Subject: Fast countertop oven for cafés and small kitchens

Hello,

Our café and petrol-station customers sell hot food to order, and their convection ovens are too slow at noon. We want a countertop oven that cooks with hot air and microwaves together. We expect to sell 2,000 a year.

It stands between other appliances in a bay 800 mm wide, on a counter 800 mm deep, under a shelf 720 mm above the counter. The cord must fit within that depth too. The counters carry 110 kg. The aisle is narrow, so the open door may reach at most 400 mm in front of the oven.

We supply the racks, made to suit your chamber. They carry trays of 400 x 300 mm, 5 kg with the food, at a choice of two heights; food up to 180 mm tall must fit at the lower one. We need at least 1,200 W of microwave output and air up to 220 °C. The supply is 230 V, 50 Hz, single phase, from a 32 A IEC 60309 socket. The kitchen's bonding conductor ends in a ring for an M5 stud. Menus arrive on a USB type A stick.

Staff open the door some 200 times a day with one hand, so 30 N at the handle is the limit. It must stay open, and stay shut, without being held. Somebody will lean on it: allow 200 N downward on the handle of the open door.

Microwave leakage must stay below 5 mW/cm² at 50 mm, as the standard for commercial microwave ovens requires. The microwaves must be off before the door's top edge has moved 6 mm, even if one switch has failed.

The air is greasy and floury. Whatever keeps that out of the electrics must come off by hand for washing every day, without moving the oven, and the oven must not run without it.

A sheet-metal shop for kitchen appliances will build it. It cannot carry dedicated press tools for sheet parts.

Regards,
Product management

The designer's answer:

**What the bay and the tray leave us**

A 400 x 300 tray with rack runners beside it leads to a chamber 495 wide and 258 high. The runners leave 455 between them. With the door shut, 351 remains from the door's inner face to the screw heads on the rear cover. The casing is 700 wide, so each side has 102 mm for insulation, hinge and cooling air.

The hard load is 200 N on the open door's handle, 341 mm from the pivot: 68 N m, perhaps all on one hinge.

**Choices that the limits settle**

| Question | Chosen | Weighed | Why it loses |
|---|---|---|---|
| Door | hinged at the bottom, reaches 359 | hinged at the side | it must cover a 495 mouth, so it reaches past 400 |
| Even heating | metal vane turning above the ceiling | turntable | the tray's diagonal is 500; about 150 more depth takes the oven past 800 |
| Microwave source | two 700 W magnetrons | one | 700 W is short of 1,200 |
| Door's microwave seal | quarter-wave trap | spring contact strips | they need clean metal contact, and grease builds up on the faces |
| Cooling inlet | low at the front | in the sides | about 44 mm to each neighbour: no hand gets in for daily washing |

**A door that balances**

Unsprung, the door weighs on its pivot with an estimated 17.1 N m, or 17.1/0.341 = 50 N at the handle. That is over the limit. Each door arm therefore pulls a link, which swings a lever and stretches a spring. Open, the springs return 2 x 427 N x 53.4/73.1 x 25.1 mm = 15.7 N m. The door lies open with 1.4 N m to spare. Shut, they still give 3.5 N m, and the door's own weight helps.

If one hinge takes the whole lean, its link carries (68.2 + 8.6)/0.0251 = 3.1 kN. At the eye that is 3,060/(7.9 x 3) = 129 MPa, low for 450 HB wear plate, which yields at about 1,100. The 6 mm pins carry that pull overhung, past a 2 mm washer: 3,060 x 3.5/21.2 = 505 MPa in bending, while tempered C45 yields at about 490. They are ordered hardened, but to no stated strength: the order must name a yield well above 505, or the pins must be thicker. The stop screw takes about 2 kN; both need a test.

**Keeping microwaves in**

At 2,450 MHz a quarter wave is 30.6 mm. A raised box on the door carries a slotted plate, and the trap between them is 29.8 deep. The plate enters the mouth with 4.5 mm at the sides and 6 mm at top and bottom, so nothing has to touch. A separate silicone lip, bent 1 mm by the shut door, holds the steam.

The fan shaft would carry microwaves out through the back wall like a cable's core. It runs through a sleeve inside a cup, a second quarter-wave trap.

**Three switches on one door**

A screw head on each door arm reaches through the front frame and pushes a feeler, which presses a switch. Measured at the door's top edge, the primary opens at 2.3 mm and the secondary at 4.5 mm. They are in series, so either one stops the microwaves. At 9.1 mm the right link releases a monitor switch, which shorts the feed behind a welded secondary and blows the fuse. As the door opens, a pin on each lever locks its feeler back, so that a finger in the slot cannot close the switch.

**Hot air and cooling air**

A 2,800 rpm fan behind a perforated cover throws air over a 3.2 kW element. The motor bracket's legs run on as ribs, 200 long, to stiffen the back wall against the motor's 47 Hz.

Room air enters a filter under the door, with 539 holes of 4.5 mm (8,570 mm² before the webs behind it). It rises through both side bays to a blower, passes the magnetrons and leaves by louvres. Three magnets hold the filter, and the middle one also works a reed switch. The plate behind must therefore be ferritic steel; 304 would not hold them.

**Pieces, materials and processes**

| Pieces | Material | Process | What it asks |
|---|---|---|---|
| Side and rear panels, filter, rear cover | 304, 1 and 1.2 mm | turret punch, brake | louvres on one side; webs of 2 mm or more between holes |
| Fascia, top, door, chamber, base | 304, 1 to 2 mm | laser, brake, weld | inside radius of one gauge; corner reliefs |
| Floor, deck, bay walls, side trays | 430, 1.5 mm | laser, brake | lapped flanges |
| Hinge rails, arms, links, levers | 450 HB wear plate, 3 mm | laser, reamed, zinc plated | flat outlines |
| Feelers, switch plates, bosses | S235 | laser or turned, zinc plated | bores reamed again after welding |
| Shaft cup and sleeve, hubs, posts | 304 | turned | round steps |
| Handle | 304 tube, 25 x 1.5 | mandrel bent | 37.5 mm bend radius |
| Door seal | silicone | moulded | parting at the lip |
| USB cover, reset guide | ABS, PPS-GF40 | injection moulded | draft |
| Insulation, flat seals | glass-fibre felt, silicone | steel-rule die | even thickness |

Turret punch, laser and brake make every sheet part, so none needs a dedicated press tool. Whether 2,000 ovens a year repay the moulds is still to be costed.

**Bought**

Magnetrons, transformers, capacitors, diodes, motors, blower, element, switches, touch screen, relays, mains filters, fuses and the glass-ceramic ceiling pane are bought. Leads at the hot back wall are glass-fibre insulated for 350 °C. The high-voltage leads have their own clips and grommets, apart from the mains looms.

**Order of assembly**

1. Weld the base, and the chamber with its waveguides, front frame and lintel; screw them together.
2. Slide in the insulation under the vane drive, fit the drive, vane and ceiling pane, then the other insulation.
3. Fit element, fan, rear cover and rack supports.
4. Fit hinges and switches, then the side trays and deck.
5. Fit magnetrons, transformers, blower and boards.
6. Build the door on its arms, hook on the springs and set the switches.
7. Add filter, fascia, rear, sides and top.

**Check against the brief**

| Target | Verdict |
|---|---|
| Bay 800 wide, shelf at 720 | met: 711 over the louvres, 642 high |
| Counter 800 deep | met: 706 over handle and motor box, 727 with the cord, 753 with the plug lying behind |
| 110 kg | met at rest, missed under a lean: 94 kg, 100 with rack and food; a 200 N lean adds 20 for a moment, which is past 110 and could break a counter. Before release the oven must lose 11 kg (83 + 6 + 20.4 = 109.4, to be confirmed on the scales, since the rack's 1 kg is a guess); where has to be worked out, starting with the two transformers, 9.6 kg together, for which lighter inverter supplies cost more; the model still has the oven at its full 94 kg |
| Door reach 400 | met: 359 with screw heads |
| Tray at two heights, 180 tall at the lower | met: 455 x 351 clear; 219 above the lower runner's ledge and 137 above the upper one's, less the rack |
| 5 kg | met: 30 N per runner with the rack, about 30 x 10/71 = 4 MPa in its ledge; hot 304 yields at about 120 |
| 1,200 W microwaves | met by rating, 1,400 W; output to be tested |
| 220 °C | to be tested; the cut-out acts at 300 °C |
| 32 A socket | met: 6,200/230 = 27 A |
| Bonding, USB | met: M5 stud at the rear, type A socket in front |
| 30 N at the handle | met by estimate: 5.0 N m/0.341 = 15 N |
| Stays open and shut | shut: met by estimate, 5.0 N m holds it; open: not shown, as 0.6 N m holds it open with the strongest springs, 4% of an estimated 17.1. The door's moment must be measured and the springs matched to it |
| 200 N lean | to be tested: the link holds, but pins and stop screw are unproven. The oven would tip only with its centre of mass within 73 mm of the front edge, or 83 mm at the lower weight |
| 200 openings a day | to be tested |
| Leakage | to be tested, the door's corners above all |
| Off by 6 mm | met: 4.5 with the primary failed, once set |
| Filter off by hand, no running without | off by hand: met, it pulls off its magnets at the front; no running without: the reed switch signals the relay board, whose response is to be tested |
| Grease and flour kept out | missed: 4.5 mm holes pass both. The filter needs a fine washable mesh, not in the model yet, and the blower's flow through it must be worked out |

Weak spots, of which we accept only the fuses' place:

- The door has no damper or latch, and drops if let go below its balance point; a damper must be added.
- The monitor exposes a welded secondary, not a welded primary; the board needs a sensing line for that one.
- A side panel must come off to reach the two power fuses. They are 16 A, like the filters behind them: with 20 A fuses, an overload could burn a filter before its fuse blows. The heater takes 3,200/230 = 13.9 A and the microwaves at most 3,000/230 = 13.0 A, so 16 A carries either.
- The back wall's resonance needs a run-up test.
- The first boss weld on a hardened lever must be sectioned for cracks.

design.py (build123d, millimetres) builds the pieces and their assembly, and ends with product, the parts list, where each made piece names the folder of its shop programs. Its other words: bodies: what moves as one, the first standing still; joins: how the copies of a body hold; joints: a tree, each at 0 in the pose drawn; holds_by: the pair that keeps a setting, or hand, or load; loose: taken away before the rest moves; flexible: thin and springy; stops: copies that meet at the end of a range; loops: pins that close a linkage; couples: gears, screws, belts and cables; followers: pushed along until they touch; springs: their two ends; cables: drawn only; order: each copy with the way it comes from, and how far; show: about six seconds of the product at work; carries: the load of its use; yearly: how many are made in a year; spec: the ratings, loads, sizes and flows of such a product. Part 1 of 4:

FILE: design.py
from math import acos, atan2, cos, degrees, dist, pi, sin, sqrt

from build123d import *

STRAP, SKIN, LINER, CHASSIS, BRACKET, PLATE = 0.8, 1, 1.2, 1.5, 2, 3  # sheet gauges; bends have one gauge inside
PILOT, CLEAR = 3.3, 5.5  # holes for the 4.2 sheet-metal screws
BLANKET, PAD_Y, PAD_Z = 12, 280, 276  # insulation

# Casing
WIDTH, HEIGHT, DEPTH = 700, 642, 560
SIDE = WIDTH / 2
BASE_Z, FLOOR_Z, SILL_Z, DECK_Z, SEAM_Z = 3, 64, 82, 469, 613
FLOOR_TOP, DECK_TOP, LEDGE_Z = FLOOR_Z + CHASSIS, DECK_Z + CHASSIS, FLOOR_Z - CHASSIS
FOOT_X, LEDGE_X = 274, 318  # ends of the base's sloping sides
INSIDE = SIDE - 3  # half width of the chassis
REAR_Y = DEPTH - 2 * SKIN
LOUVRE_L, LOUVRE_W, LOUVRE_H = 60, 15, 5.5  # straight-ended hoods of the stock tool
LOUVRE_COLUMN, LOUVRE_ROW = 64, 20
LOUVRE_Y, LOUVRE_HIGH_Z, LOUVRE_LOW_Z = 152, 527, 107
TAB_Y, TAB_SLOT = (110, 305, 500), 6  # forked tabs, which slide forward onto studs under the base's ledge
MOTOR_BOX, MOTOR_BOX_D = 200, 78
INTAKE_Y, FILTER_Z, FILTER_X, FILTER_H = 8, 37, 263, 46
FILTER_HOLE, FILTER_PITCH, FILTER_COLUMNS, FILTER_ROWS, MAGNET_X = 4.5, 6.5, 77, 7, 244
MAGNET_T, FILTER_SEAL_T = 3, 4  # the magnets squeeze the sponge to their own height
# Cooling air rises from the base through the two side bays to the blower; every louvre is an outlet
TRAY_X, TRAY_Y, TRAY_L, TRAY_H = 272, 418, 276, DECK_Z - FLOOR_TOP
BAY_Y, BAY_WINDOW = TRAY_Y - TRAY_L / 2 - 3, (38, 166)
PARTITION_Y, BULKHEAD_Y = 120, 345
WELL_Y, WELL_W, WELL_L = 254, 390, 178  # where the waveguides and the stirrer drive rise through the deck

# Fascia
SCREEN_Z, SCREEN_W, SCREEN_H, OVERLAY_W, OVERLAY_H, OVERLAY_T = 554, 130, 98, 167, 113, 0.5
CONTROL_X, ROCKER_Z, BADGE_Z = 214, 555, 559
BADGE_W, BADGE_H, BADGE_T, BADGE_WALL, BADGE_DRAFT = 106, 35, 4.5, 1.8, 2
BADGE_LIFT, PEG_X, PEG_DROP, PEG_D, USB_DROP, GASKET_T, BADGE_GAP = 16, 36, 8, 6, 10, 2, 1.3
SLIDER_W, SLIDER_H, SLIDER_PLAY = 86, 100, 0.3

# Cavity
FRAME_Y, CAVITY_W, CAVITY_H, CAVITY_Z = 38, 495, 258, 266
WALL, HEARTH_Z, MOUTH_Y = CAVITY_W / 2, CAVITY_Z - CAVITY_H / 2, FRAME_Y + CHASSIS
GLASS_T, GLASS_SEAL_T, STRIP_W, STRIP_T, GLASS_LAP = 4, 6, 14, 2, 15  # the thick seal takes up the roof's growth
GLASS_SEAL_W, GLASS_SQUEEZE, ROOF_LAP = 8, 1, 20
LINTEL_Z, LINTEL_L = HEARTH_Z + CAVITY_H, 28.5
GLASS_Z = LINTEL_Z + LINER + STRIP_T
ROOF_Z, BACK_Y = GLASS_Z + GLASS_T + GLASS_SEAL_T - GLASS_SQUEEZE, 485  # inside faces
CAP_X, CAP_Z, SLOT_W, SLOT_Z = 304.5, (186, 348), 20, (86, 157)
FAN_Z, COVER_Y, COVER_W, COVER_H, COVER_D, POST_X, POST_DZ = 261, 420, 452, 240, 60, 212, 89
RING_D, RING_WIRE, GRILLE_HOLE, GRILLE_PITCH, GRILLE_RINGS = 152, 3, 4.5, 6.6, 10
RACK_Y, RACK_Z, RACK_L, RACK_H, RACK_STEP, RACK_FOOT, RUNNER_DZ = 243, 225, 346, 92, 10, 20, 41
STIR_Y, STIR_W, STIR_L, STIR_H, STIR_BRACKET_H, VANE_Z, VANE_DROOP = 228, 450, 330, 29, 45, 423, 6
GLASS_Y, GLASS_W, GLASS_L = 251, STIR_W + 20, 304  # the pane goes straight up, behind the lintel
STIR_TOP = ROOF_Z + LINER + STIR_H
GEAR_TEETH, PINION_TEETH, MODULE, GEAR_W, GEAR_HUB, BACKLASH = 50, 18, 1, 6, 10, 0.1
GEAR_CENTRES = MODULE * (GEAR_TEETH + PINION_TEETH) / 2
GUIDE_X, GUIDE_Y, GUIDE_L, GUIDE_W, GUIDE_H, ANTENNA_Y = 125, 245, 150, 86, 43, 300  # WR340 guide
GUIDE_TOP = STIR_TOP + GUIDE_H + LINER
IMPELLER_Y, IMPELLER_R, BLADES, MOTOR_STAND = 458, 82, 8, 37
MOTOR_SEAT, LEG_X, LEG_FOOT, RIB_L, RIB_TIP = 100, 56, 18, 200, 14  # the motor's bracket, whose legs run on as ribs
SHAFT_D, HUB_D, HUB_L, BUSH_L, SHAFT_NOTCH = 8, 20, 14, 14, 4.4
REGISTER_D, REGISTER_L, REGISTER_PLAY = 12, 2.5, 0.04
POST_D, POST_L, POST_THREAD, POST_HOLE = 14, BACK_Y - COVER_Y - LINER, 14, 20
SHAFT_CHOKE_D, SHAFT_CHOKE_L, SHAFT_CHOKE_WALL, FAN_BORE = 50, 30, 3, 11
SLEEVE_D, SLEEVE_SEAT, SLEEVE_BORE, SLEEVE_HEAD, SLEEVE_RIM = 12.45, 12.5, 9.5, 18, 1.5
SLEEVE_GAP = 6  # to the back wall; it tunes the choke to 2450 MHz
SLEEVE_L = SHAFT_CHOKE_L + SHAFT_CHOKE_WALL + SLEEVE_RIM - SLEEVE_GAP
PIPE_D, PIPE_WALL, PIPE_L = 22, 1.5, 90
CUT_OUT_H, RESET_BORE, RESET_WALL, RESET_TAPER, RESET_L = 10, 6, 1.5, 0.75, 66  # the cut-out and the guide to its button
COLLAR_D, COLLAR_T, COLLAR_Z = 18, 2, 50
RESET_SPRING_D, RESET_WIRE, RESET_COILS, RESET_FREE = 15, 1.2, 3, 16  # behind the collar, it keeps the guide seated as the cavity grows
RESET_SPRING_L = REAR_Y - BACK_Y - LINER - CUT_OUT_H - COLLAR_Z

# Door, lying open
DOOR_W, DOOR_H, DOOR_T, DOOR_Z = 689, 375, 34, 90
PIVOT, NOSE_R = (9, 99), 6  # y, z; radius of rail and arm round it
DOOR_Y = sum(PIVOT) - CAVITY_Z  # middle of the choke
DOOR_HEEL = sum(PIVOT) - DOOR_Z - DOOR_Y  # hinge edge and free edge, from that middle
DOOR_TOE = DOOR_HEEL - DOOR_H
BEVEL_L, BEVEL_H, NOTCH_L = 19, 12, 68
CHOKE_W, CHOKE_L, CHOKE_H, CHOKE_RIM, SLIT_PITCH, SLIT_W = 486, 246, 31, 22, 12.8, 1.8
TRAP_SIDE, TRAP_TOP = 12.5, 11.5  # from the rim to the box behind it; with the seal in its mouth, they tune the trap to 2450 MHz
CHOKE_BOX_W, CHOKE_BOX_L = CHOKE_W - 2 * TRAP_SIDE, CHOKE_L - 2 * TRAP_TOP
SEAL_W, SEAL_L, SEAL_T = 556, 310, 5
SEAL_FLAT, LIP_L, LIP_T = 3, 8, 1.5
DOOR_GAP = FRAME_Y - PIVOT[0] - (DOOR_Z + DOOR_T - PIVOT[1])  # to the front frame when shut
HANDLE_X, HANDLE_Y, HANDLE_D, HANDLE_WALL, HANDLE_R, HANDLE_DROP = 231, -332, 25, 1.5, 37.5, 43
SPACER_D, SPACER_H, SPIGOT_D, SPIGOT_H = 30, 8, 21.8, 5
DOOR_BRACKET_Y, DOOR_BRACKET_L = -210, 284

# Hinge: the door's arm pulls a link, the link swings a lever, the lever stretches the spring; y, z
RAIL_X, ARM_X, LINK_X, PIN_D, PIN_HOLE, END_PLAY = 298.5, 303.5, 308.5, 6, 6.1, 0.5
ARM_PIN, LINK_PIN, LEVER_PIN, ANCHOR, STOP = (-27, 117), (62, 136), (82, 215), (112, 435), (48, 112)
RAIL_SCREW_Y, RAIL_SCREW_Z, PLATE_SCREWS, ARM_SCREW_Y = 60, (180, 302, 424), ((66, 90), (106, 90)), (-90, -180)
SPRING_D, SPRING_WIRE, SPRING_COILS, SPRING_FREE, SPRING_EYE, EYE_D = 32, 4.5, 21, 154, (52, 16), 6.5  # lengths inside the hooks
BOSS_D, BOSS_RIM, BOSS_STEP, BOSS_L, STUD_D, STUD_L = 14, 18, 1.8, 15.7, 8, 16  # the bearing of lever and feeler
FEELER_STEP = BOSS_STEP + LINK_X - ARM_X
LINK_L, CRANK = dist(ARM_PIN, LINK_PIN), dist(LINK_PIN, LEVER_PIN)
SHUT_PIN = (PIVOT[0] + ARM_PIN[1] - PIVOT[1], PIVOT[1] - ARM_PIN[0] + PIVOT[0])
REACH = dist(SHUT_PIN, LEVER_PIN)


def bearing(a, b):
    return degrees(atan2(b[1] - a[1], b[0] - a[0]))


SWING = (bearing(LEVER_PIN, SHUT_PIN) - bearing(LEVER_PIN, LINK_PIN)
         + degrees(acos((REACH**2 + CRANK**2 - LINK_L**2) / (2 * REACH * CRANK))))  # the lever's turn as the door shuts
TAIL = (LEVER_PIN[0] + SPRING_EYE[0], LEVER_PIN[1] + SPRING_EYE[1])
SPRING_L = dist(TAIL, ANCHOR) - EYE_D
HOOKS = [[p + (q - p) * EYE_D / 2 / dist(a, b) for p, q in zip(a, b)] for a, b in ((TAIL, ANCHOR), (ANCHOR, TAIL))]  # where they bear in the eyes

# Interlocks: a striker on each door arm reaches through the frame and pushes a feeler, which lifts its finger against a switch; y, z
STRIKER, STRIKER_D, FEELER_PIN, FINGER_Z, NOSE_PUSH = (-38, 130), 8.5, (55, 215), 200, 4
SHUT_STRIKER = (PIVOT[0] + STRIKER[1] - PIVOT[1], PIVOT[1] - STRIKER[0] + PIVOT[0])
NOSE_Y = SHUT_STRIKER[0] + STRIKER_D / 2 - NOSE_PUSH
SEAL_TOP = CAVITY_Z + SEAL_L / 2 - PIVOT[1]  # above the pivot
NOSE_PER_GAP = (SHUT_STRIKER[1] - PIVOT[1]) / SEAL_TOP
# As the door opens, a pin on each lever forces the feeler back, then runs along its track and keeps it locked
LOCK_PIN, LOCK_HOLE, LOCK_PLAY, TRACK = (78, 170), 5.97, 0.4, (-104, -65)  # the track's ends are angles about the lever's pivot
TRACK_R = dist(LOCK_PIN, LEVER_PIN) + PIN_D / 2 + LOCK_PLAY
PLUNGER_D, PLUNGER_OUT, PRETRAVEL, PLUNGER_TRAVEL, SWITCH_W, INSULATOR_T = 8, 20.5, 0.4, 5.9, 17.5, 1.5
# Monitor, secondary, primary: the side, and the gap at the seal's top at which each is set, in slots of its own, to change over
SWITCH_SIDES, GAPS, SWITCH_Y = (1, 1, -1), (8, 4, 2), 240
SWITCH_Z = [FINGER_Z + PLUNGER_OUT - PRETRAVEL
            + (SWITCH_Y + PLUNGER_D / 2 - FEELER_PIN[0]) * (NOSE_PUSH - gap * NOSE_PER_GAP) / (FEELER_PIN[1] - SHUT_STRIKER[1]) for gap in GAPS[1:]]
# The monitor has no feeler: the tail of the right link, which is pinned to the door, presses it
LINK_W, LINK_EYE, LINK_TAIL = 8, 14, 26
SHUT_LINK = Vector(LEVER_PIN) + (Vector(LINK_PIN) - LEVER_PIN).rotate(Axis.Z, SWING) - SHUT_PIN
SHUT_TAIL = Vector(SHUT_PIN) + SHUT_LINK.normalized() * (LINK_L + LINK_TAIL)
MONITOR = (SHUT_TAIL.X + LINK_W / 2 + PLUNGER_OUT - PRETRAVEL - GAPS[0] * (SHUT_PIN[1] - PIVOT[1]) / SEAL_TOP, SHUT_TAIL.Y)

CAN_W, CAN_H = 50, 33  # high-voltage capacitor
HV_X, HV_Z, HV_LOW_Z, HV_HOLE, HV_BORE = 200, 615, 522, 16, 12  # the high-voltage leads' own lane and grommet
CLIP_HOLE, CLIP_STAND, CLIP_BORE, CLIP_Z = 4.8, 25, 11, (545, 585)  # their stand-off clips
CORD_D, CORD_Y = 16, 655  # the mains cord, and where it hangs behind the oven

# Relay board
BOARD_L, BOARD_W, BOARD_MIDDLE, BOARD_T, STANDOFF_L = 240, 110, 5, 2, 10
BOARD_HOLES = [(x, y) for x in (-114, 0, 114) for y in (-44, 8)] + [(x, 55) for x in (-76, 0, 76)]
CHANNELS = ("heater", "magnetron1", "magnetron2", "blower", "fan", "stirrer")  # the first three are safety relays
RELAY_X = {name: -95 + 38 * i for i, name in enumerate(CHANNELS)}
MAINS_Y, MAINS_PITCH, SIGNAL_Y, SIGNAL_PITCH = 41, 10, -43, 5.08
SIGNAL_X = {"rocker": -98, "reed": -78, "door": -58, "probe": -24, "screen": 24, "heat": 52, "wave": 72, "supply": 96}

SUB, STAND = Mode.SUBTRACT, (Align.CENTER, Align.CENTER, Align.MIN)
UP, DOWN, FRONT, BACK, LEFT, RIGHT = (0, 0, 1), (0, 0, -1), (0, -1, 0), (0, 1, 0), (-1, 0, 0), (1, 0, 0)
SIDES = (1, -1)


def seat(x, y, z, normal):
    """A place on a face, with its z along the face's normal."""
    return Plane((x, y, z), x_dir=BACK if normal[0] else RIGHT, z_dir=normal).location


def upright(x, y=0, z=0):
    """The place of a flat piece that stands across the x axis."""
    return seat(x, y, z, RIGHT)


def spots(frame, points, z=0):
    return [frame * Pos(x, y, z) for x, y in points]


def grid(dx, dy):
    return [(x, y) for x in (-dx, dx) for y in (-dy, dy)]


# Places of the pieces
FLIP = Rot(180, 0, 0)
FLOOR, DECK, FASCIA = Pos(0, 0, FLOOR_Z), Pos(0, 0, DECK_Z), Pos(0, 0, DECK_Z)
REAR, INTAKE = seat(0, REAR_Y + SKIN, 0, FRONT), seat(0, INTAKE_Y + CHASSIS, 0, FRONT)
PANELS = {s: Pos(s * SIDE, 0, 0) for s in SIDES}
TOP = Pos(0, 0, HEIGHT - SKIN)
TRAYS = [Pos(-TRAY_X, TRAY_Y, FLOOR_TOP), Pos(TRAY_X, TRAY_Y, FLOOR_TOP) * Rot(0, 0, 180)]
BAY_WALLS = [Pos(s * TRAY_X, BAY_Y, FLOOR_TOP + TRAY_H / 2) * Rot(0, 90 - 90 * s, 0) for s in SIDES]
PARTITION, BULKHEAD = Pos(0, PARTITION_Y, DECK_TOP), Pos(0, BULKHEAD_Y, DECK_TOP)
FRAME = seat(0, FRAME_Y, (FLOOR_TOP + DECK_Z) / 2, BACK)
TUB, CAVITY_BACK = Pos(0, MOUTH_Y, HEARTH_Z), Pos(0, BACK_Y, ROOF_Z)
BEHIND = seat(0, BACK_Y + LINER, FAN_Z, BACK)  # outside of the back wall; its y points down
STIR_BOX = Pos(0, STIR_Y, STIR_TOP)
GLASS_CLAMPS = [Pos(0, GLASS_Y + s * GLASS_L / 2, ROOF_Z) * Rot(0, 0, 90 - 90 * s) for s in SIDES]
STRIPS = [Pos(0, GLASS_Y + s * (GLASS_L - STRIP_W) / 2, GLASS_Z - STRIP_T) for s in SIDES]
GUIDES = [Pos(s * GUIDE_X, GUIDE_Y, GUIDE_TOP) for s in SIDES]
MAGNETRONS = [Pos(s * GUIDE_X, ANTENNA_Y, GUIDE_TOP + BRACKET) for s in SIDES]
STIR_BUSH = STIR_BOX * Pos(0, 0, STIR_BRACKET_H)
STIR_GEAR = STIR_BUSH * Pos(0, 0, 2.1)
STIR_MOTOR = STIR_BUSH * Pos(0, GEAR_CENTRES, -CHASSIS)
FAN_MOTOR = BEHIND * Pos(0, 0, MOTOR_STAND)
IMPELLER = seat(0, IMPELLER_Y, FAN_Z, FRONT)
HUBS = [IMPELLER * Pos(0, 0, SKIN + HUB_L) * FLIP, Pos(0, STIR_Y, VANE_Z - HUB_L)]  # the vane's hub hangs clear of the roof, against arcs
COVER = seat(0, COVER_Y, FAN_Z, BACK)
RACKS = [seat(s * WALL, RACK_Y, RACK_Z, (-s, 0, 0)) for s in SIDES]
FILTER = seat(0, INTAKE_Y - MAGNET_T, FILTER_Z, FRONT)
DOOR = Pos(0, DOOR_Y, DOOR_Z)
DOOR_FACE, CHOKE = DOOR * Pos(0, 0, DOOR_T), DOOR * Pos(0, 0, DOOR_T + CHOKE_H)
SPACERS = [seat(s * HANDLE_X, HANDLE_Y, DOOR_Z, DOWN) for s in SIDES]
DOOR_BRACKETS = [Pos(s * (ARM_X - PLATE / 2), DOOR_BRACKET_Y, DOOR_Z + DOOR_T - SKIN) * Rot(0, 0, 90 - 90 * s) for s in SIDES]
HINGE_POSTS = [Pos(s * (RAIL_X - PLATE / 2), MOUTH_Y, RAIL_SCREW_Z[1]) * Rot(0, 90 - 90 * s, 0) for s in SIDES]
SWITCH_PLATES = [upright(s * (RAIL_X - PLATE)) for s in SIDES]
SWITCH_X = RAIL_X - PLATE / 2 + INSULATOR_T + SWITCH_W / 2
SWITCHES = [Pos(SWITCH_X, *MONITOR) * Rot(-90, 0, 90)] + [Pos(s * SWITCH_X, SWITCH_Y, z) * Rot(0, 0, 90) for s, z in zip(SIDES, SWITCH_Z)]
INSULATORS = [p * seat(0, s * (SWITCH_W + INSULATOR_T) / 2 + INSULATOR_T / 2, 11, FRONT) for s, p in zip(SWITCH_SIDES, SWITCHES)]
SCREEN, USB = seat(0, SKIN, SCREEN_Z, BACK), seat(CONTROL_X, SKIN, BADGE_Z - USB_DROP, BACK)
ROCKER, BADGE = seat(-CONTROL_X, 0, ROCKER_Z, BACK), seat(CONTROL_X, -BADGE_GAP, BADGE_Z, FRONT)
SLIDER = seat(CONTROL_X, SKIN + CHASSIS + 0.1, BADGE_Z - PEG_DROP, FRONT)
SLIDER_GUIDE = seat(CONTROL_X, SKIN + BRACKET / 2, BADGE_Z - PEG_DROP + BADGE_LIFT / 2, FRONT)
BOARD = seat(-110, PARTITION_Y + CHASSIS - STANDOFF_L, 538, FRONT)
SUPPLY = seat(120, PARTITION_Y, 538, FRONT)
TRANSFORMERS = [Pos(s * 250, 440, DECK_TOP) for s in SIDES]
CAPACITORS = [Pos(s * 255, 235, DECK_TOP) for s in SIDES]
DIODES = [Pos(s * 215, 318, DECK_TOP) for s in SIDES]
BLOWER = Pos(0, BULKHEAD_Y + CHASSIS, DECK_TOP)
THERMOSTATS = [m * seat(-s * 47, 0, 40, (-s, 0, 0)) for s, m in zip(SIDES, MAGNETRONS)]  # inboard, away from the high-voltage leads
PROBE, CUT_OUT = spots(BEHIND, ((150, -74), (-150, -74)))
PIPE = BEHIND * Pos(180, -110, 0)
BLOCK = seat(-TRAY_X - CHASSIS, 470, 180, LEFT)
FUSES = [seat(-TRAY_X - CHASSIS, y, 280, LEFT) for y in (470, 430, 390)]
SOLID_STATE = [TRAYS[1] * TRAYS[0].inverse() * f for f in FUSES[::2]]  # for heater and microwaves, in the right bay's cool air
TRANSFORMER_FUSES = [seat(s * 240, BULKHEAD_Y, 560, FRONT) for s in SIDES]
FILTERS = [seat(-320, y, DECK_Z, DOWN) for y in (480, 430, 380)]
EARTH = seat(-TRAY_X - CHASSIS, 520, 120, LEFT)
GLAND, PLUG = seat(-312, REAR_Y + SKIN, 150, BACK), seat(-180, CORD_Y, 34, RIGHT)
BONDING = seat(-GLAND.position.X, REAR_Y + SKIN, GLAND.position.Z, BACK)  # stud for the kitchen's equipotential conductor
REED, DOOR_REED = seat(0, INTAKE_Y, FILTER_Z, BACK), Pos(-150, DOOR_T / 2, DECK_Z + SKIN - CHASSIS)
DOOR_MAGNET = DOOR * seat(DOOR_REED.position.X, DOOR_TOE + 2 * SKIN + 0.1, DOOR_T / 2, BACK)
MAGNETS = spots(FILTER, [(x, 0) for x in (-MAGNET_X, 0, MAGNET_X)], -MAGNET_T)  # the middle one works the reed switch
CAPS = [seat(s * CAP_X, FRAME_Y, z, FRONT) for s in SIDES for z in CAP_Z]
RESET_HOLE = seat(CUT_OUT.position.X, REAR_Y + SKIN, CUT_OUT.position.Z, BACK)
GROMMETS = {"floor": [Pos(240, 100, FLOOR_Z)], "tray": [t * seat(0, 114, 340 - FLOOR_TOP, LEFT) for t in TRAYS],
            "deck": [Pos(s * 322, 300, DECK_Z) for s in SIDES],
            "partition": [seat(-310, PARTITION_Y, 505, BACK)],
            "bulkhead": [seat(s * 295, BULKHEAD_Y, 565, BACK) for s in SIDES],
            "bay": [w * seat(42, 0, 0, FRONT) for w in BAY_WALLS]}
HV_GROMMETS = [seat(s * HV_X, BULKHEAD_Y, HV_Z, BACK) for s in SIDES]
HV_CLIPS = ([seat(s * (HV_X + 22), BULKHEAD_Y + CHASSIS, HV_Z, BACK) for s in SIDES]
            + [seat(s * HV_X, BULKHEAD_Y, z, FRONT) * Rot(0, 0, 90) for s in SIDES for z in CLIP_Z])

# Places of the fasteners
MAGNETRON_HOLES, FAN_HOLES, STIR_HOLES, ELEMENT_HOLES = grid(57, 17.5), grid(40, 40), ((-30, 0), (30, 0)), ((-30, 106), (30, 106))
TRANSFORMER_HOLES, BLOWER_HOLES = grid(44, 48), [(x, 85 + y) for x, y in grid(25, 55)]

CLAMP_HOLES, SUPPLY_HOLES, BLOCK_HOLES, FUSE_HOLES = ((-38, 0), (38, 0)), ((-58, 0), (58, 0)), ((-30, 0), (30, 0)), ((0, -36), (0, 36))
SCREEN_HOLES, USB_HOLES, SWITCH_HOLES = grid(74, 44), ((-18, 0), (18, 0)), ((-12.7, 8), (12.7, 8))

SCREWS = {
    "tray": [Pos(s * (TRAY_X + 16), TRAY_Y + y, FLOOR_TOP + CHASSIS) for s in SIDES for y in (-100, 100)],
    "frame": [Pos(s * 282, 74, FLOOR_TOP + CHASSIS) for s in SIDES],
    "foot": [Pos(s * 220, BACK_Y + 32, FLOOR_TOP + LINER) for s in SIDES],
    "solid state": [p for f in SOLID_STATE for p in spots(f, FUSE_HOLES, 2)],
    "fan motor": spots(FAN_MOTOR, FAN_HOLES, 2),
    "block": spots(BLOCK, BLOCK_HOLES, 3) + [p for f in FUSES for p in spots(f, FUSE_HOLES, 3)],
    "deck front": [Pos(x, 76, DECK_TOP) for x in (-270, 270)],
    "deck": [Pos(s * (TRAY_X - 14), TRAY_Y + y, DECK_TOP) for s in SIDES for y in (-100, 100)],
    "power": [p for t in TRANSFORMERS for p in spots(t, TRANSFORMER_HOLES, 2)] + spots(BLOWER, BLOWER_HOLES, 2)
             + [p for c in CAPACITORS for p in spots(c, CLAMP_HOLES, STRAP)] + [d * Pos(0, 0, 1) for d in DIODES],
    "supply": spots(SUPPLY, SUPPLY_HOLES, 2),
    "fuse": [p for f in TRANSFORMER_FUSES for p in spots(f, FUSE_HOLES, 3)],
    "fascia": [Pos(x, 50, DECK_Z + SKIN) for x in (-320, -120, 120, 320)],
    "rear": [seat(s * 240, REAR_Y + SKIN, z + 14, BACK) for s in SIDES for z in (FLOOR_Z, DECK_Z)],
    "side rear": [seat(s * (SIDE - 9), DEPTH, z, BACK) for s in SIDES for z in (110, 345, 580)],
    "side top": [Pos(s * (SIDE - 13), PARTITION_Y + 13, SEAM_Z) for s in SIDES],
    "top": [seat(x, DEPTH, SEAM_Z + 14, BACK) for x in (-280, 0, 280)]}
TAB_STUDS = [seat(s * (SIDE - 13), y, FLOOR_Z, DOWN) for s in SIDES for y in TAB_Y]
STUDS = {"screen": spots(SCREEN, SCREEN_HOLES) + spots(USB, USB_HOLES), "earth": [EARTH],
         "choke": spots(CHOKE * FLIP, [(x, y) for x in (-180, 0, 180) for y in (-65, 65)], LINER)}
MAGNETRON_STUDS = [p for m in MAGNETRONS for p in spots(m, MAGNETRON_HOLES, -BRACKET)]
NUTS = [p * Pos(0, 0, grip) for places, grip in zip([*STUDS.values(), MAGNETRON_STUDS], (2, 1, LINER, BRACKET + 2)) for p in places]
DOOR_SCREWS = ([DOOR * seat(x, DOOR_TOE, DOOR_T / 2, FRONT) for x in (-277, 0, 277)]
               + [seat(s * DOOR_W / 2, y, DOOR_Z + DOOR_T / 2, (s, 0, 0)) for s in SIDES for y in (-275, -100)])
DOOR_NUTS = [p * Pos(0, 0, -2 * SKIN - 0.1) * FLIP for p in DOOR_SCREWS]
HANDLE_SCREWS = [p * FLIP * Pos(0, 0, SKIN + BRACKET) for p in SPACERS]
RACK_HOLES = grid((RACK_L - RACK_FOOT) / 2, 29)
RACK_SCREWS = [p for r in RACKS for p in spots(r, RACK_HOLES, LINER)]
CLINCH_NUTS = [p * Pos(0, 0, -2 * LINER) * FLIP for p in RACK_SCREWS] + [p * FLIP * Pos(0, 0, LINER) for p in (PROBE, CUT_OUT)]
GLASS_SCREWS = [p for c in GLASS_CLAMPS for p in spots(c * FLIP, [(x, -17) for x in (-210, -70, 70, 210)], LINER)]  # set in sealant
CLINCH_NUTS += [p * Pos(0, 0, CHASSIS) for p in (REED, DOOR_REED)] + [p * Pos(0, 0, -2 * LINER) * FLIP for p in GLASS_SCREWS]
COVER_SCREWS = spots(COVER * FLIP, grid(POST_X, POST_DZ))
CAP_SCREWS = {
    "plate": [seat(s * (RAIL_X + PLATE / 2), y, z, (s, 0, 0)) for s in SIDES for y, z in PLATE_SCREWS],
    "rail": [seat(s * (RAIL_X + PLATE / 2), RAIL_SCREW_Y, z, (s, 0, 0)) for s in SIDES for z in RAIL_SCREW_Z],
    "arm": [seat(s * (ARM_X - PLATE / 2 - BRACKET), y, DOOR_Z + 15, (-s, 0, 0)) for s in SIDES for y in ARM_SCREW_Y],
    "stop": [seat(s * (RAIL_X + PLATE / 2), *STOP, (s, 0, 0)) for s in SIDES]}
STRIKERS = [seat(s * (ARM_X + PLATE / 2), *STRIKER, (s, 0, 0)) for s in SIDES]
LOCK_PINS = [seat(s * (ARM_X - PLATE / 2 - 1), *LOCK_PIN, (s, 0, 0)) for s in SIDES]
HINGE_NUTS = [p * Pos(0, 0, -PLATE - t) * FLIP for key, t in (("plate", PLATE), ("rail", BRACKET)) for p in CAP_SCREWS[key]]
NUTS += [p * Pos(0, 0, -PLATE - t) * FLIP for places, t in ((CAP_SCREWS["arm"], BRACKET), (CAP_SCREWS["stop"] + STRIKERS, 0)) for p in places]
NUTS += [BONDING * Pos(0, 0, 1)]
SWITCH_SCREWS = [p * seat(u, -s * SWITCH_W / 2, v, (0, -s, 0)) for s, p in zip(SWITCH_SIDES, SWITCHES) for u, v in SWITCH_HOLES]
SWITCH_NUTS = [p * Pos(0, 0, -SWITCH_W - INSULATOR_T - PLATE) * FLIP for p in SWITCH_SCREWS]
SMALL_SCREWS = spots(STIR_MOTOR, STIR_HOLES, CHASSIS) + spots(BOARD, BOARD_HOLES, BOARD_T)
STANDOFFS = spots(BOARD, BOARD_HOLES, -STANDOFF_L)
SET_SCREWS = [p * seat(SHAFT_D / 2 - 0.5 + 6, 0, z, RIGHT)
              for p, z in ((HUBS[0], HUB_L / 2), (HUBS[1], HUB_L / 2), (STIR_GEAR, GEAR_W + GEAR_HUB / 2))]
PEGS = spots(SLIDER * FLIP, ((-PEG_X, 0), (PEG_X, 0)))
PINS = [seat(s * (x - PLATE / 2), *p, (s, 0, 0)) for s in SIDES
        for x, p in ((RAIL_X, PIVOT), (ARM_X, ARM_PIN), (ARM_X, LINK_PIN))]
LEVER_STUDS, FEELER_STUDS = ([seat(s * (RAIL_X + PLATE / 2), *p, (s, 0, 0)) for s in SIDES] for p in (LEVER_PIN, FEELER_PIN))
GRIP = 2 * PLATE + 2 + END_PLAY  # from a pin's head to its groove

# Feet of the 6.3 blade terminals on the bought units
BLADES_AT = {
    "block": [(x, y, 14) for y in (9, -9) for x in (-10, 10)], "fuse": [(0, -26, 10), (0, 26, 10)],
    "filter": [(x, y, 55) for x, y in grid(8, 8)], "thermostat": [(-6, 0, 10), (6, 0, 10)],
    "cut-out": [(x, y, CUT_OUT_H) for x, y in grid(7, 5)], "solid state": [(x, y, 44) for y in (22, -22) for x in (-13, 13)],
    "switch": [(x, 0, 22) for x in (-18, 0, 18)], "element": [(x, y, 28) for x, y in ELEMENT_HOLES],
    "fan": [(-10, 0, 72), (10, 0, 72)], "blower": [(-10, 85, 118), (10, 85, 118)], "stirrer": [(-8, 36, -6), (8, 36, -6)],
    "transformer": [(x, -34, 78) for x in (-29, -17, 5, 17, 29)], "capacitor": [(-10, 49, 24), (10, 49, 24)],
    "magnetron": [(-8, 0, 103), (8, 0, 103)], "diode": [(0, -26, 8)], "rocker": [(0, -6, 18), (0, 6, 18)],
    "supply": [(x, -30, 30) for x in (-36, -24, 24, 36)], "screen": [(-20, 30, 20), (20, 30, 20)], "usb": [(0, 0, 18)],
    "probe": [(-4, 0, 12), (4, 0, 12)], "reed": [(0, -1.5, 21), (0, 1.5, 21)]}
BLADE_L = 8


# Features that many pieces share
def folded(plane, points, start, end, t):
    """Sheet bent along points, from start to end off the plane; the metal lies to the left of the points."""
    near = [Vector(*p) for p in points]
    left = [(b - a).normalized().rotate(Axis.Z, 90) for a, b in zip(near, near[1:])]
    far = [p + (m + n) * (t / (1 + m.dot(n))) for p, m, n in zip(near, left[:1] + left, left + left[-1:])]
    with BuildPart() as sheet:
        with BuildSketch(plane.offset(start)) as section:
            Polygon(*near, *far[::-1], align=None)
            for a, b, m, n in zip(near[1:], far[1:], left, left[1:]):
                outer, inner = (a, b) if m.cross(n).Z > 0 else (b, a)
                fillet(section.vertices().sort_by_distance(inner)[0], t)
                fillet(section.vertices().sort_by_distance(outer)[0], 2 * t)
        extrude(amount=end - start, dir=plane.z_dir)
    return sheet.part


def channel(half, height):
    return [(-half, height), (-half, 0), (half, 0), (half, height)]


def hat(half, height, foot):
    return [(-half - foot, 0), (-half, 0), (-half, height), (half, height), (half, 0), (half + foot, 0)]


def pan(length, width, height, t, ends=None):
    """An open box on z = 0, with closed corners and corner reliefs."""
    a, b, ends = length / 2, width / 2, ends or height
    with BuildPart() as box:
        add(folded(Plane.YZ, channel(b, height), 2.5 * t - a, a - 2.5 * t, t))
        add(folded(Plane.XZ, channel(a, ends), 2.5 * t - b, b - 2.5 * t, t))
        with Locations(*[(0, s * (b - t / 2), 3 * t) for s in SIDES]):
            Box(length, t, height - 3 * t, align=STAND)
        with Locations(*[(s * (a - t / 2), 0, 3 * t) for s in SIDES]):
            Box(t, width - 2 * t - 0.4, ends - 3 * t, align=STAND)
    return box.part


def holes(places, d, frame=Location()):
    with Locations([frame.inverse() * p for p in places]):
        Cylinder(d / 2, 9, mode=SUB)


def windows(places, length, width, radius=2, frame=Location()):
    with BuildPart() as cutter:
        with BuildSketch():
            RectangleRounded(length, width, radius)
        extrude(amount=4.5, both=True)
    with Locations([frame.inverse() * p for p in places]):
        add(cutter.part, mode=SUB)


def louvres(places):
    """Hoods on the face at each place, open toward its -y."""
    with BuildPart() as hood:
        with BuildSketch(Plane.YZ):
            Polygon((-LOUVRE_W / 2, 0), (LOUVRE_W / 2, 0), (-LOUVRE_W / 2, LOUVRE_H), align=None)
        extrude(amount=LOUVRE_L / 2, both=True)
        with BuildSketch(Plane.XZ):
            Trapezoid(LOUVRE_L, LOUVRE_H, 45, align=(Align.CENTER, Align.MIN))
        extrude(amount=LOUVRE_W, both=True, mode=Mode.INTERSECT)
    with Locations(places):
        add(hood.part)
        add(Pos(0, 0, -SKIN) * hood.part, mode=SUB)


def louvre_field(frame, columns, rows):
    return [frame * p for p in GridLocations(LOUVRE_COLUMN, LOUVRE_ROW, columns, rows).local_locations]


def perforate(points, d, t):
    with BuildSketch() as field:
        with Locations(points):
            Circle(d / 2)
    extrude(field.sketch, amount=t, mode=SUB)


def rod(d, z0, z1, at=((0, 0),), mode=Mode.ADD):
    with Locations([(x, y, z0) for x, y in at]):
        Cylinder(d / 2, z1 - z0, align=STAND, mode=mode)


def slab(length, width, z0, z1, at=((0, 0),), mode=Mode.ADD):
    with Locations([(x, y, z0) for x, y in at]):
        Box(length, width, z1 - z0, align=STAND, mode=mode)


def blades(kind):
    with Locations(BLADES_AT[kind]):
        Box(6.3, 0.8, BLADE_L, align=STAND)


def pad(length, width, t, cuts=(), bores=(), radius=3):
    """A flat soft piece; cuts are (x, y, length, width) and bores (x, y, d)."""
    with BuildPart() as piece:
        with BuildSketch():
            RectangleRounded(length, width, radius)
            for x, y, a, b in cuts:
                with Locations((x, y)):
                    RectangleRounded(a, b, 1.5, mode=SUB)
            for x, y, d in bores:
                with Locations((x, y)):
                    Circle(d / 2, mode=SUB)
        extrude(amount=t)
    return piece.part


def flat(outline, radius, t, bores=(), slots=()):
    """A plate about its middle plane, with round corners; bores are (d, points), slots (length, width, angle, points)."""
    with BuildPart() as plate:
        with BuildSketch() as shape:
            Polygon(*outline, align=None)
            fillet(shape.vertices(), radius)
            for d, points in bores:
                with Locations(*points):
                    Circle(d / 2, mode=SUB)
            for length, width, angle, points in slots:
                with Locations(*points):
                    SlotOverall(length, width, rotation=angle, mode=SUB)
        extrude(amount=t / 2, both=True)
    return plate.part


def mirrored(points):
    return points + [(-x, y) for x, y in points[::-1]]


def teeth(count, width):
    """A spur gear's rim, 20 degree involute, with a tooth on +x."""
    pitch = MODULE * count / 2
    base, root = pitch * cos(pi / 9), pitch - 1.25 * MODULE
    involute = lambda r: sqrt(max(r / base, 1)**2 - 1) - acos(min(base / r, 1))
    half = lambda r: degrees((pi * MODULE / 2 - BACKLASH) / (2 * pitch) + involute(pitch) - involute(r))
    radii = (root, pitch - MODULE / 2, pitch + MODULE / 4, pitch + MODULE)
    with BuildPart() as gear:
        with BuildSketch():
            with BuildLine():
                for i in range(count):
                    up, down = ([Vector(r, 0).rotate(Axis.Z, 360 * i / count + s * half(r)) for r in radii] for s in (-1, 1))
                    Spline(up)
                    RadiusArc(up[-1], down[-1], -radii[-1])
                    Spline(down)
                    RadiusArc(down[0], up[0].rotate(Axis.Z, 360 / count), -root)
            make_face()
        extrude(amount=width)
    return gear.part


# Base and chassis
BASE_LINE = [(FOOT_X, BASE_Z), (LEDGE_X, LEDGE_Z), (SIDE - SKIN, LEDGE_Z)]


def make_counter_seal():  # glued under the base with RTV silicone adhesive, on primer
    return pad(2 * FOOT_X - 4, REAR_Y - 6, BASE_Z, [(0, 0, 2 * FOOT_X - 44, REAR_Y - 46)])


def make_base():
    half = BASE_LINE + [(SIDE - SKIN, SILL_Z - 2)]
    with BuildPart() as base:
        add(folded(Plane.XZ, [(-x, z) for x, z in half[::-1]] + half, -REAR_Y, -CHASSIS, CHASSIS))
        holes(TAB_STUDS, 5)
    return base.part


def make_floor():
    with BuildPart() as floor:
        add(folded(Plane.YZ, [(INTAKE_Y, 0), (REAR_Y, 0), (REAR_Y, 24)], 2 - INSIDE, INSIDE - 2, CHASSIS))
        windows([Pos(s * (TRAY_X + 4 + BAY_WINDOW[0] / 2), TRAY_Y, 0) for s in SIDES], *BAY_WINDOW, 6)
        holes(SCREWS["tray"] + SCREWS["frame"] + SCREWS["foot"] + SCREWS["rear"], PILOT, FLOOR)
        holes(GROMMETS["floor"], 24, FLOOR)
    return floor.part


def make_intake_plate():
    with BuildPart() as plate:
        with BuildSketch():
            Polygon(*mirrored([(FOOT_X - 1.5, BASE_Z + CHASSIS), (LEDGE_X - 1.5, FLOOR_Z)]), align=None)
            with Locations([(s * MAGNET_X / 2, FILTER_Z) for s in SIDES]), GridLocations(74, 0, 3, 1):
                RectangleRounded(66, 38, 6, mode=SUB)
        extrude(amount=CHASSIS)
        holes([REED], 8.7, INTAKE)
    return plate.part


def make_filter_carrier():
    with BuildPart() as carrier:
        with BuildSketch(Plane.XZ):
            Polygon(*mirrored(BASE_LINE + [(SIDE - SKIN, SILL_Z - 6)]), align=None)
            Polygon(*mirrored([(266, 12), (281, 34), (281, LEDGE_Z)]), align=None, mode=SUB)
        extrude(amount=CHASSIS, dir=BACK)
        add(folded(Plane.YZ, [(FRAME_Y - 0.5, SILL_Z), (0, SILL_Z), (0, SILL_Z - 8)], SKIN - SIDE, SIDE - SKIN, CHASSIS))
    return carrier.part


FILTER_FIELD = [((i - (FILTER_COLUMNS - 0.5) / 2 + j % 2 / 2) * FILTER_PITCH, (j - FILTER_ROWS // 2) * FILTER_PITCH * sqrt(3) / 2)
                for j in range(FILTER_ROWS) for i in range(FILTER_COLUMNS)]


def make_air_filter():
    with BuildPart() as screen:
        add(folded(Plane.XZ, channel(FILTER_X, 14), -FILTER_H / 2, FILTER_H / 2, SKIN))  # the ends are finger grips
        perforate(FILTER_FIELD, FILTER_HOLE, SKIN)
    return screen.part


def make_filter_seal():
    return pad(2 * FILTER_X - 4, FILTER_H, FILTER_SEAL_T, [(0, 0, 2 * FILTER_X - 16, FILTER_H - 8)])


def make_side_tray():
    foot = BAY_WINDOW[1] / 2 + 3
    with BuildPart() as tray:
        add(folded(Plane.XZ, [(0, 12), (0, TRAY_H - CHASSIS), (26, TRAY_H - CHASSIS)], -TRAY_L / 2, TRAY_L / 2, CHASSIS))
        for start in (foot, -TRAY_L / 2):  # a foot at each end of the floor's window
            add(folded(Plane.XZ, [(-28, 0), (0, 0), (0, 12)], start, start + TRAY_L / 2 - foot, CHASSIS))
        slab(CHASSIS, 2 * foot - 4, 0, 12, [(-CHASSIS / 2, 0)])
        holes(SCREWS["tray"], CLEAR, TRAYS[0])
        holes(SCREWS["deck"] + [p * Pos(0, 0, -3) for p in SCREWS["block"]], PILOT, TRAYS[0])
        holes(GROMMETS["tray"][:1], 24, TRAYS[0])
    return tray.part


def make_bay_wall():  # shuts the front of a side bay; its seams are taped with foil
    reach = SIDE - SKIN - 1 - TRAY_X
    with BuildPart() as wall:
        add(folded(Plane.XY, [(reach, 0), (0, 0), (0, 24)], 16 - TRAY_H / 2, TRAY_H / 2 - 16, CHASSIS))
        slab(reach - 6, CHASSIS, -TRAY_H / 2, TRAY_H / 2, [(reach / 2, -CHASSIS / 2)])
        holes(GROMMETS["bay"][:1], 24, BAY_WALLS[0])
        holes(GROMMETS["tray"][1:], 32, BAY_WALLS[0])  # the flange clears the lip of the tray's grommet
    return wall.part


def make_deck():
    with BuildPart() as deck:
        add(folded(Plane.XZ, channel(INSIDE, 12), 5 - REAR_Y, -62, CHASSIS))
        add(folded(Plane.YZ, [(62, 0), (REAR_Y, 0), (REAR_Y, 24)], 5 - INSIDE, INSIDE - 5, CHASSIS))
        windows([Pos(0, WELL_Y - 2, 0)], WELL_W + 2, WELL_L + 4, 6)
        windows([Pos(s * 308, 526, 0) for s in SIDES], 60, 42, 6)  # air from the side bays
        windows([Pos(322, 433, 0)], 32, 130, 6)
        windows([Pos(s * 322, 208, 0) for s in SIDES], 32, 116, 6)  # spent air, on its way round the cavity to the rear louvres
        holes(SCREWS["deck front"] + SCREWS["deck"], CLEAR, DECK)
        holes(SCREWS["power"] + SCREWS["rear"], PILOT, DECK)
        holes(FILTERS, 9, DECK)
        holes(GROMMETS["deck"], 24, DECK)
    return deck.part

def make_partition():
    h, lid, half = SEAM_Z - SKIN - DECK_TOP, HEIGHT - 2 * SKIN - DECK_TOP, INSIDE - 4
    with BuildPart() as wall:
        add(folded(Plane.YZ, [(0, h - 8), (0, 0), (24, 0)], -half, half, CHASSIS))
        add(folded(Plane.YZ, [(18, lid), (0, lid), (0, h - 8)], 28 - SIDE, SIDE - 28, CHASSIS))  # keeps the spent air from the controls
        for start in (half - 19, -half):  # lugs for the side panels
            add(folded(Plane.YZ, [(24, h), (0, h), (0, h - 8)], start, start + 19, CHASSIS))
        slab(WIDTH - 4, CHASSIS, 14, h - 8, [(0, CHASSIS / 2)])
        holes(SCREWS["side top"] + SCREWS["supply"], PILOT, PARTITION)
        holes(STANDOFFS, 4.2, PARTITION)
        holes(GROMMETS["partition"], 24, PARTITION)
    return wall.part


def make_bulkhead():
    h = HEIGHT - 2 * SKIN - DECK_TOP
    with BuildPart() as wall:
        add(folded(Plane.YZ, [(0, h - 32), (0, 0), (18, 0)], 4 - INSIDE, INSIDE - 4, CHASSIS))
        add(folded(Plane.YZ, [(-18, h - CHASSIS), (CHASSIS, h - CHASSIS), (CHASSIS, 20)], 22 - SIDE, SIDE - 22, CHASSIS).moved(Pos(0, -CHASSIS, 0)))
        for low, high in ((14, SEAM_Z - 3 - DECK_TOP), (SEAM_Z + 2 - DECK_TOP, h - 4)):  # wings close the gap to the casing
            slab(WIDTH - 4, CHASSIS, low, high, [(0, CHASSIS / 2)])
        windows([seat(s * GUIDE_X, 0, 48, FRONT) for s in SIDES], 76, 52)
        holes(SCREWS["fuse"], PILOT, BULKHEAD)
        holes(GROMMETS["bulkhead"], 24, BULKHEAD)
        holes(HV_GROMMETS, HV_HOLE, BULKHEAD)
        holes(HV_CLIPS, CLIP_HOLE, BULKHEAD)
    return wall.part


# Casing
def make_right_panel():
    foot = LEDGE_Z - SKIN
    with BuildPart() as panel:
        with BuildSketch(Plane.YZ):
            Polygon((10, foot + 2), (REAR_Y, foot + 2), (REAR_Y, SEAM_Z - 2), (0, SEAM_Z - 2), (0, SILL_Z - 4), align=None)
        extrude(amount=-SKIN)
        add(folded(Plane.XY, [(0, DEPTH - 20), (0, DEPTH), (-16, DEPTH)], foot + 6, SEAM_Z - 6, SKIN))
        add(folded(Plane.XZ, [(0, SEAM_Z - 20), (0, SEAM_Z), (-20, SEAM_Z)], 22 - DEPTH, -FRAME_Y, SKIN))
        for y in TAB_Y:
            add(folded(Plane.XZ, [(-24, foot), (0, foot), (0, foot + 12)], -y - 12, -y + 12, SKIN))
            slab(TAB_SLOT, 20, foot, LEDGE_Z, [(TAB_STUDS[0].position.X - SIDE, y - 6)], SUB)
        holes(SCREWS["side rear"] + SCREWS["side top"], CLEAR, PANELS[1])
        louvres(louvre_field(upright(0, LOUVRE_Y, LOUVRE_HIGH_Z), 3, 7) + louvre_field(upright(0, LOUVRE_Y, LOUVRE_LOW_Z), 3, 1))
    return panel.part


def make_left_panel():  # louvres as on the right
    return mirror(make_right_panel(), Plane.YZ)


def make_top_panel():
    h = HEIGHT - SKIN - SEAM_Z - 0.5
    with BuildPart() as top:
        add(folded(Plane.XZ, [(SIDE, -h), (SIDE, 0), (-SIDE, 0), (-SIDE, -h)], 3 - DEPTH, -12.5, SKIN))
        add(folded(Plane.YZ, [(DEPTH, -h), (DEPTH, 0), (2, 0)], -INSIDE, INSIDE, SKIN))  # its front edge tucks under the fascia
        holes(SCREWS["top"], CLEAR, TOP)
    return top.part


def make_rear_panel():
    with BuildPart() as panel:
        with BuildSketch():
            Polygon(*mirrored(BASE_LINE[:2] + [(SIDE - 2, LEDGE_Z), (SIDE - 2, HEIGHT - 3)]), align=None)
            with Locations((0, FAN_Z)):
                Rectangle(140, 140, mode=SUB)
        extrude(amount=SKIN)
        holes(SCREWS["rear"], CLEAR, REAR)
        holes(SCREWS["side rear"] + SCREWS["top"], PILOT, REAR)
        holes([GLAND], 28.5, REAR)  # PG21
        holes([PIPE * Pos(0, 0, REAR_Y - BACK_Y)], 28.5, REAR)
        holes([RESET_HOLE], 12, REAR)  # for the reset guide
        louvres([p for s in SIDES for p in louvre_field(Pos(s * 190, 220, 0) * Rot(0, 180, 0), 2, 10)])
    return panel.part


def make_motor_box():
    with BuildPart() as box:
        for plane in (Plane.XZ, Plane.YZ):
            add(FLIP * folded(plane, channel(MOTOR_BOX / 2, MOTOR_BOX_D), 3 - MOTOR_BOX / 2, MOTOR_BOX / 2 - 3, SKIN))
        louvres(louvre_field(Location(), 2, 7))
    return box.part


def make_fascia():
    h = HEIGHT - DECK_Z
    with BuildPart() as fascia:
        add(folded(Plane.YZ, [(12, h), (0, h), (0, 0), (60, 0)], -INSIDE, INSIDE, SKIN))
        add(folded(Plane.XY, channel(SIDE - SKIN, 30), 3, h - 3, SKIN))
        windows([SCREEN], SCREEN_W + 1, SCREEN_H + 1, 1, FASCIA)
        windows([ROCKER], 22.2, 30.2, 0.5, FASCIA)  # 22 x 30 rocker cut-out
        windows([USB], 15, 8, 1, FASCIA)  # USB type A
        windows([p * Pos(0, -BADGE_LIFT / 2, 0) for p in PEGS], PEG_D + 0.6, PEG_D + 0.3 + BADGE_LIFT, 3.2, FASCIA)
        holes(SCREWS["fascia"], CLEAR, FASCIA)
        holes([DOOR_REED], 8.7, FASCIA)
    return fascia.part


def make_screen_overlay():
    return pad(OVERLAY_W, OVERLAY_H, OVERLAY_T, [(0, 0, SCREEN_W + 1, SCREEN_H + 1), (73, -19, 3.1, 22)])


def make_badge():
    """Slides up to bare the USB socket."""
    with BuildPart() as badge:
        with BuildSketch():
            RectangleRounded(BADGE_W, BADGE_H, 4)
        extrude(amount=BADGE_T, taper=BADGE_DRAFT)
        fillet(badge.edges().group_by(Axis.Z)[-1], 1)
        with BuildSketch():
            RectangleRounded(BADGE_W - 2 * BADGE_WALL, BADGE_H - 2 * BADGE_WALL, 4 - BADGE_WALL)
        extrude(amount=BADGE_T - BADGE_WALL, taper=BADGE_DRAFT, mode=SUB)
        fillet(badge.faces().filter_by(Plane.XY).sort_by(Axis.Z)[1].edges(), 0.6)
        reach = BADGE_GAP + SKIN + 0.1
        with Locations([(s * PEG_X, -PEG_DROP, -reach) for s in SIDES]):  # pegs
            Cone(PEG_D / 2, PEG_D / 2 + 0.1, reach + BADGE_T - BADGE_WALL, align=STAND)
            Cone(0.9, 0.84, 5.6, align=STAND, mode=SUB)
    return badge.part


def make_badge_gasket():
    return pad(BADGE_W - 0.5, BADGE_H - 0.5, GASKET_T, [(0, -USB_DROP, 18, 9)] + [(s * PEG_X, 0, 8, 26) for s in SIDES], radius=4)


def make_badge_slider():
    with BuildPart() as slider:
        add(flat(mirrored([(SLIDER_W / 2, -SLIDER_H / 2), (SLIDER_W / 2, SLIDER_H / 2)]), 3, CHASSIS, [(2.6, [(-PEG_X, 0), (PEG_X, 0)])]))
        windows([Pos(0, PEG_DROP - USB_DROP - BADGE_LIFT / 2)], 2 * PEG_X - 14, BADGE_LIFT + 22)
    return slider.part


def make_badge_guide():  # keeps the slider upright
    height = SLIDER_H + BADGE_LIFT + 2
    with BuildPart() as guide:
        add(flat(mirrored([(SLIDER_W / 2 + 12, -height / 2 - 10), (SLIDER_W / 2 + 12, height / 2 + 10)]), 3, BRACKET))
        windows([Location()], SLIDER_W + SLIDER_PLAY, height)
    return guide.part


# Cavity
def make_front_frame():
    with BuildPart() as frame:
        add(pan(2 * INSIDE, DECK_Z - FLOOR_TOP, 50, CHASSIS, 14))
        windows([seat(0, FRAME_Y, CAVITY_Z, BACK)], CAVITY_W, CAVITY_H, 1.2, FRAME)
        windows([seat(s * CAP_X, FRAME_Y, sum(SLOT_Z) / 2, BACK) for s in SIDES], SLOT_W, SLOT_Z[1] - SLOT_Z[0], 1, FRAME)
        holes(CAPS, 12, FRAME)
        holes(SCREWS["frame"], CLEAR, FRAME)
        holes(SCREWS["deck front"] + SCREWS["fascia"], PILOT, FRAME)
    return frame.part


def make_cavity_tub():
    h, length = ROOF_Z - HEARTH_Z, BACK_Y - MOUTH_Y
    with BuildPart() as tub:
        add(folded(Plane.XZ, channel(WALL, h)[::-1], -length, 0, LINER))
        chamfer(tub.edges().filter_by(Axis.X).group_by(Axis.Z)[-1].group_by(Axis.Y)[-1], 1)
        holes(RACK_SCREWS, 8.7, TUB)
    return tub.part


def make_cavity_back():  # roof, back wall and two legs
    drop, half = FLOOR_TOP + LINER - ROOF_Z, WALL + LINER
    with BuildPart() as back:
        add(folded(Plane.YZ, [(MOUTH_Y - BACK_Y, 0), (0, 0), (0, drop - LINER), (44, drop - LINER)], -half, half, LINER))
        slab(2 * half - 114, 120, drop - 5, HEARTH_Z - 6 - ROOF_Z, mode=SUB)
        windows([Pos(0, GLASS_Y, ROOF_Z)], GLASS_W - 2 * ROOF_LAP, GLASS_L - 2 * ROOF_LAP, 6, CAVITY_BACK)
        holes([Pos(0, MOUTH_Y + LINTEL_L / 2, ROOF_Z)], 3, CAVITY_BACK)  # vents the lintel
        holes([BEHIND], FAN_BORE, CAVITY_BACK)
        holes(spots(BEHIND, ELEMENT_HOLES), 13, CAVITY_BACK)
        holes([PROBE, CUT_OUT, *GLASS_SCREWS], 8.7, CAVITY_BACK)
        holes([PIPE], PIPE_D - 2 * PIPE_WALL, CAVITY_BACK)
        holes(SCREWS["foot"], CLEAR, CAVITY_BACK)
    return back.part


def make_lintel():  # the wall that the top of the door choke faces, seam welded to frame, roof and both walls
    return folded(Plane.YZ, [(0, 10), (0, 0), (LINTEL_L, 0), (LINTEL_L, ROOF_Z - LINTEL_Z)], -WALL, WALL, LINER)


def make_glass_clamp():  # a ledge for the front or back of the glass; its screws squeeze the seal
    drop = LINTEL_Z - ROOF_Z
    with BuildPart() as clamp:
        add(folded(Plane.YZ, [(-GLASS_LAP, drop), (5, drop), (5, -LINER), (27, -LINER)], -GLASS_W / 2, GLASS_W / 2, LINER))
        holes(GLASS_SCREWS, 7, GLASS_CLAMPS[0])
    return clamp.part


def make_stirrer_box():
    with BuildPart() as box:
        add(FLIP * pan(STIR_W, STIR_L, STIR_H, LINER))
        windows([Pos(s * GUIDE_X, GUIDE_Y - STIR_Y - 46, 0) for s in SIDES], GUIDE_W - 4, 50)
        holes([Location()], SHAFT_D + 2)
    return box.part


def make_waveguide():
    with BuildPart() as guide:
        add(FLIP * pan(GUIDE_W + 2 * LINER, GUIDE_L, GUIDE_H + LINER, LINER))
        holes([Pos(0, ANTENNA_Y - GUIDE_Y, 0)], 24)
    return guide.part


def make_magnetron_plate():  # 114 x 35 magnetron flange
    return flat(mirrored([(66, -34), (66, 34)]), 4, BRACKET, [(24, [(0, 0)]), (5, MAGNETRON_HOLES)])


def make_stirrer_bracket():
    with BuildPart() as bracket:
        add(folded(Plane.XZ, hat(39, STIR_BRACKET_H - CHASSIS, 16), -58, 58, CHASSIS))
        holes([STIR_BUSH], 12, STIR_BOX)
        for s in SIDES:  # either end takes the motor
            motor = Pos(0, s * GEAR_CENTRES, STIR_BRACKET_H)
            holes([motor], 23)
            holes(spots(motor, STIR_HOLES), 3.4)
    return bracket.part


def make_motor_bracket():  # welded on one mandrel with the shaft choke; its hole centres the motor
    """Its ribs are welded right to their tips, and keep the back wall from ringing at the motor's speed."""
    with BuildPart() as bracket:
        add(folded(Plane.XZ, hat(LEG_X, MOTOR_STAND - CHASSIS, LEG_FOOT), -RIB_L / 2, RIB_L / 2, CHASSIS))
        with BuildSketch(Plane.YZ):
            for root, tip in ((s * MOTOR_SEAT / 2, s * RIB_L / 2) for s in SIDES):
                Polygon((root, MOTOR_STAND), (root, MOTOR_STAND - 5), (tip, RIB_TIP), (tip, MOTOR_STAND), align=None)
        extrude(amount=LEG_X + LEG_FOOT, both=True, mode=SUB)
        holes([FAN_MOTOR], 20.2, BEHIND)
        holes(SCREWS["fan motor"], PILOT, BEHIND)
    return bracket.part


def make_shaft_choke():  # with its sleeve, a shorted quarter-wave stub in series with the fan shaft
    with BuildPart() as cup:
        rod(SHAFT_CHOKE_D, 0, SHAFT_CHOKE_L + SHAFT_CHOKE_WALL)
        rod(SHAFT_CHOKE_D - 2 * SHAFT_CHOKE_WALL, 0, SHAFT_CHOKE_L, mode=SUB)
        rod(SLEEVE_SEAT, 0, SHAFT_CHOKE_L + SHAFT_CHOKE_WALL, mode=SUB)
    return cup.part


def make_choke_sleeve():  # welded all round its head
    return make_stepped([(SLEEVE_D, 0, SLEEVE_L), (SLEEVE_HEAD, SLEEVE_L - SLEEVE_RIM, SLEEVE_L)], SLEEVE_BORE)
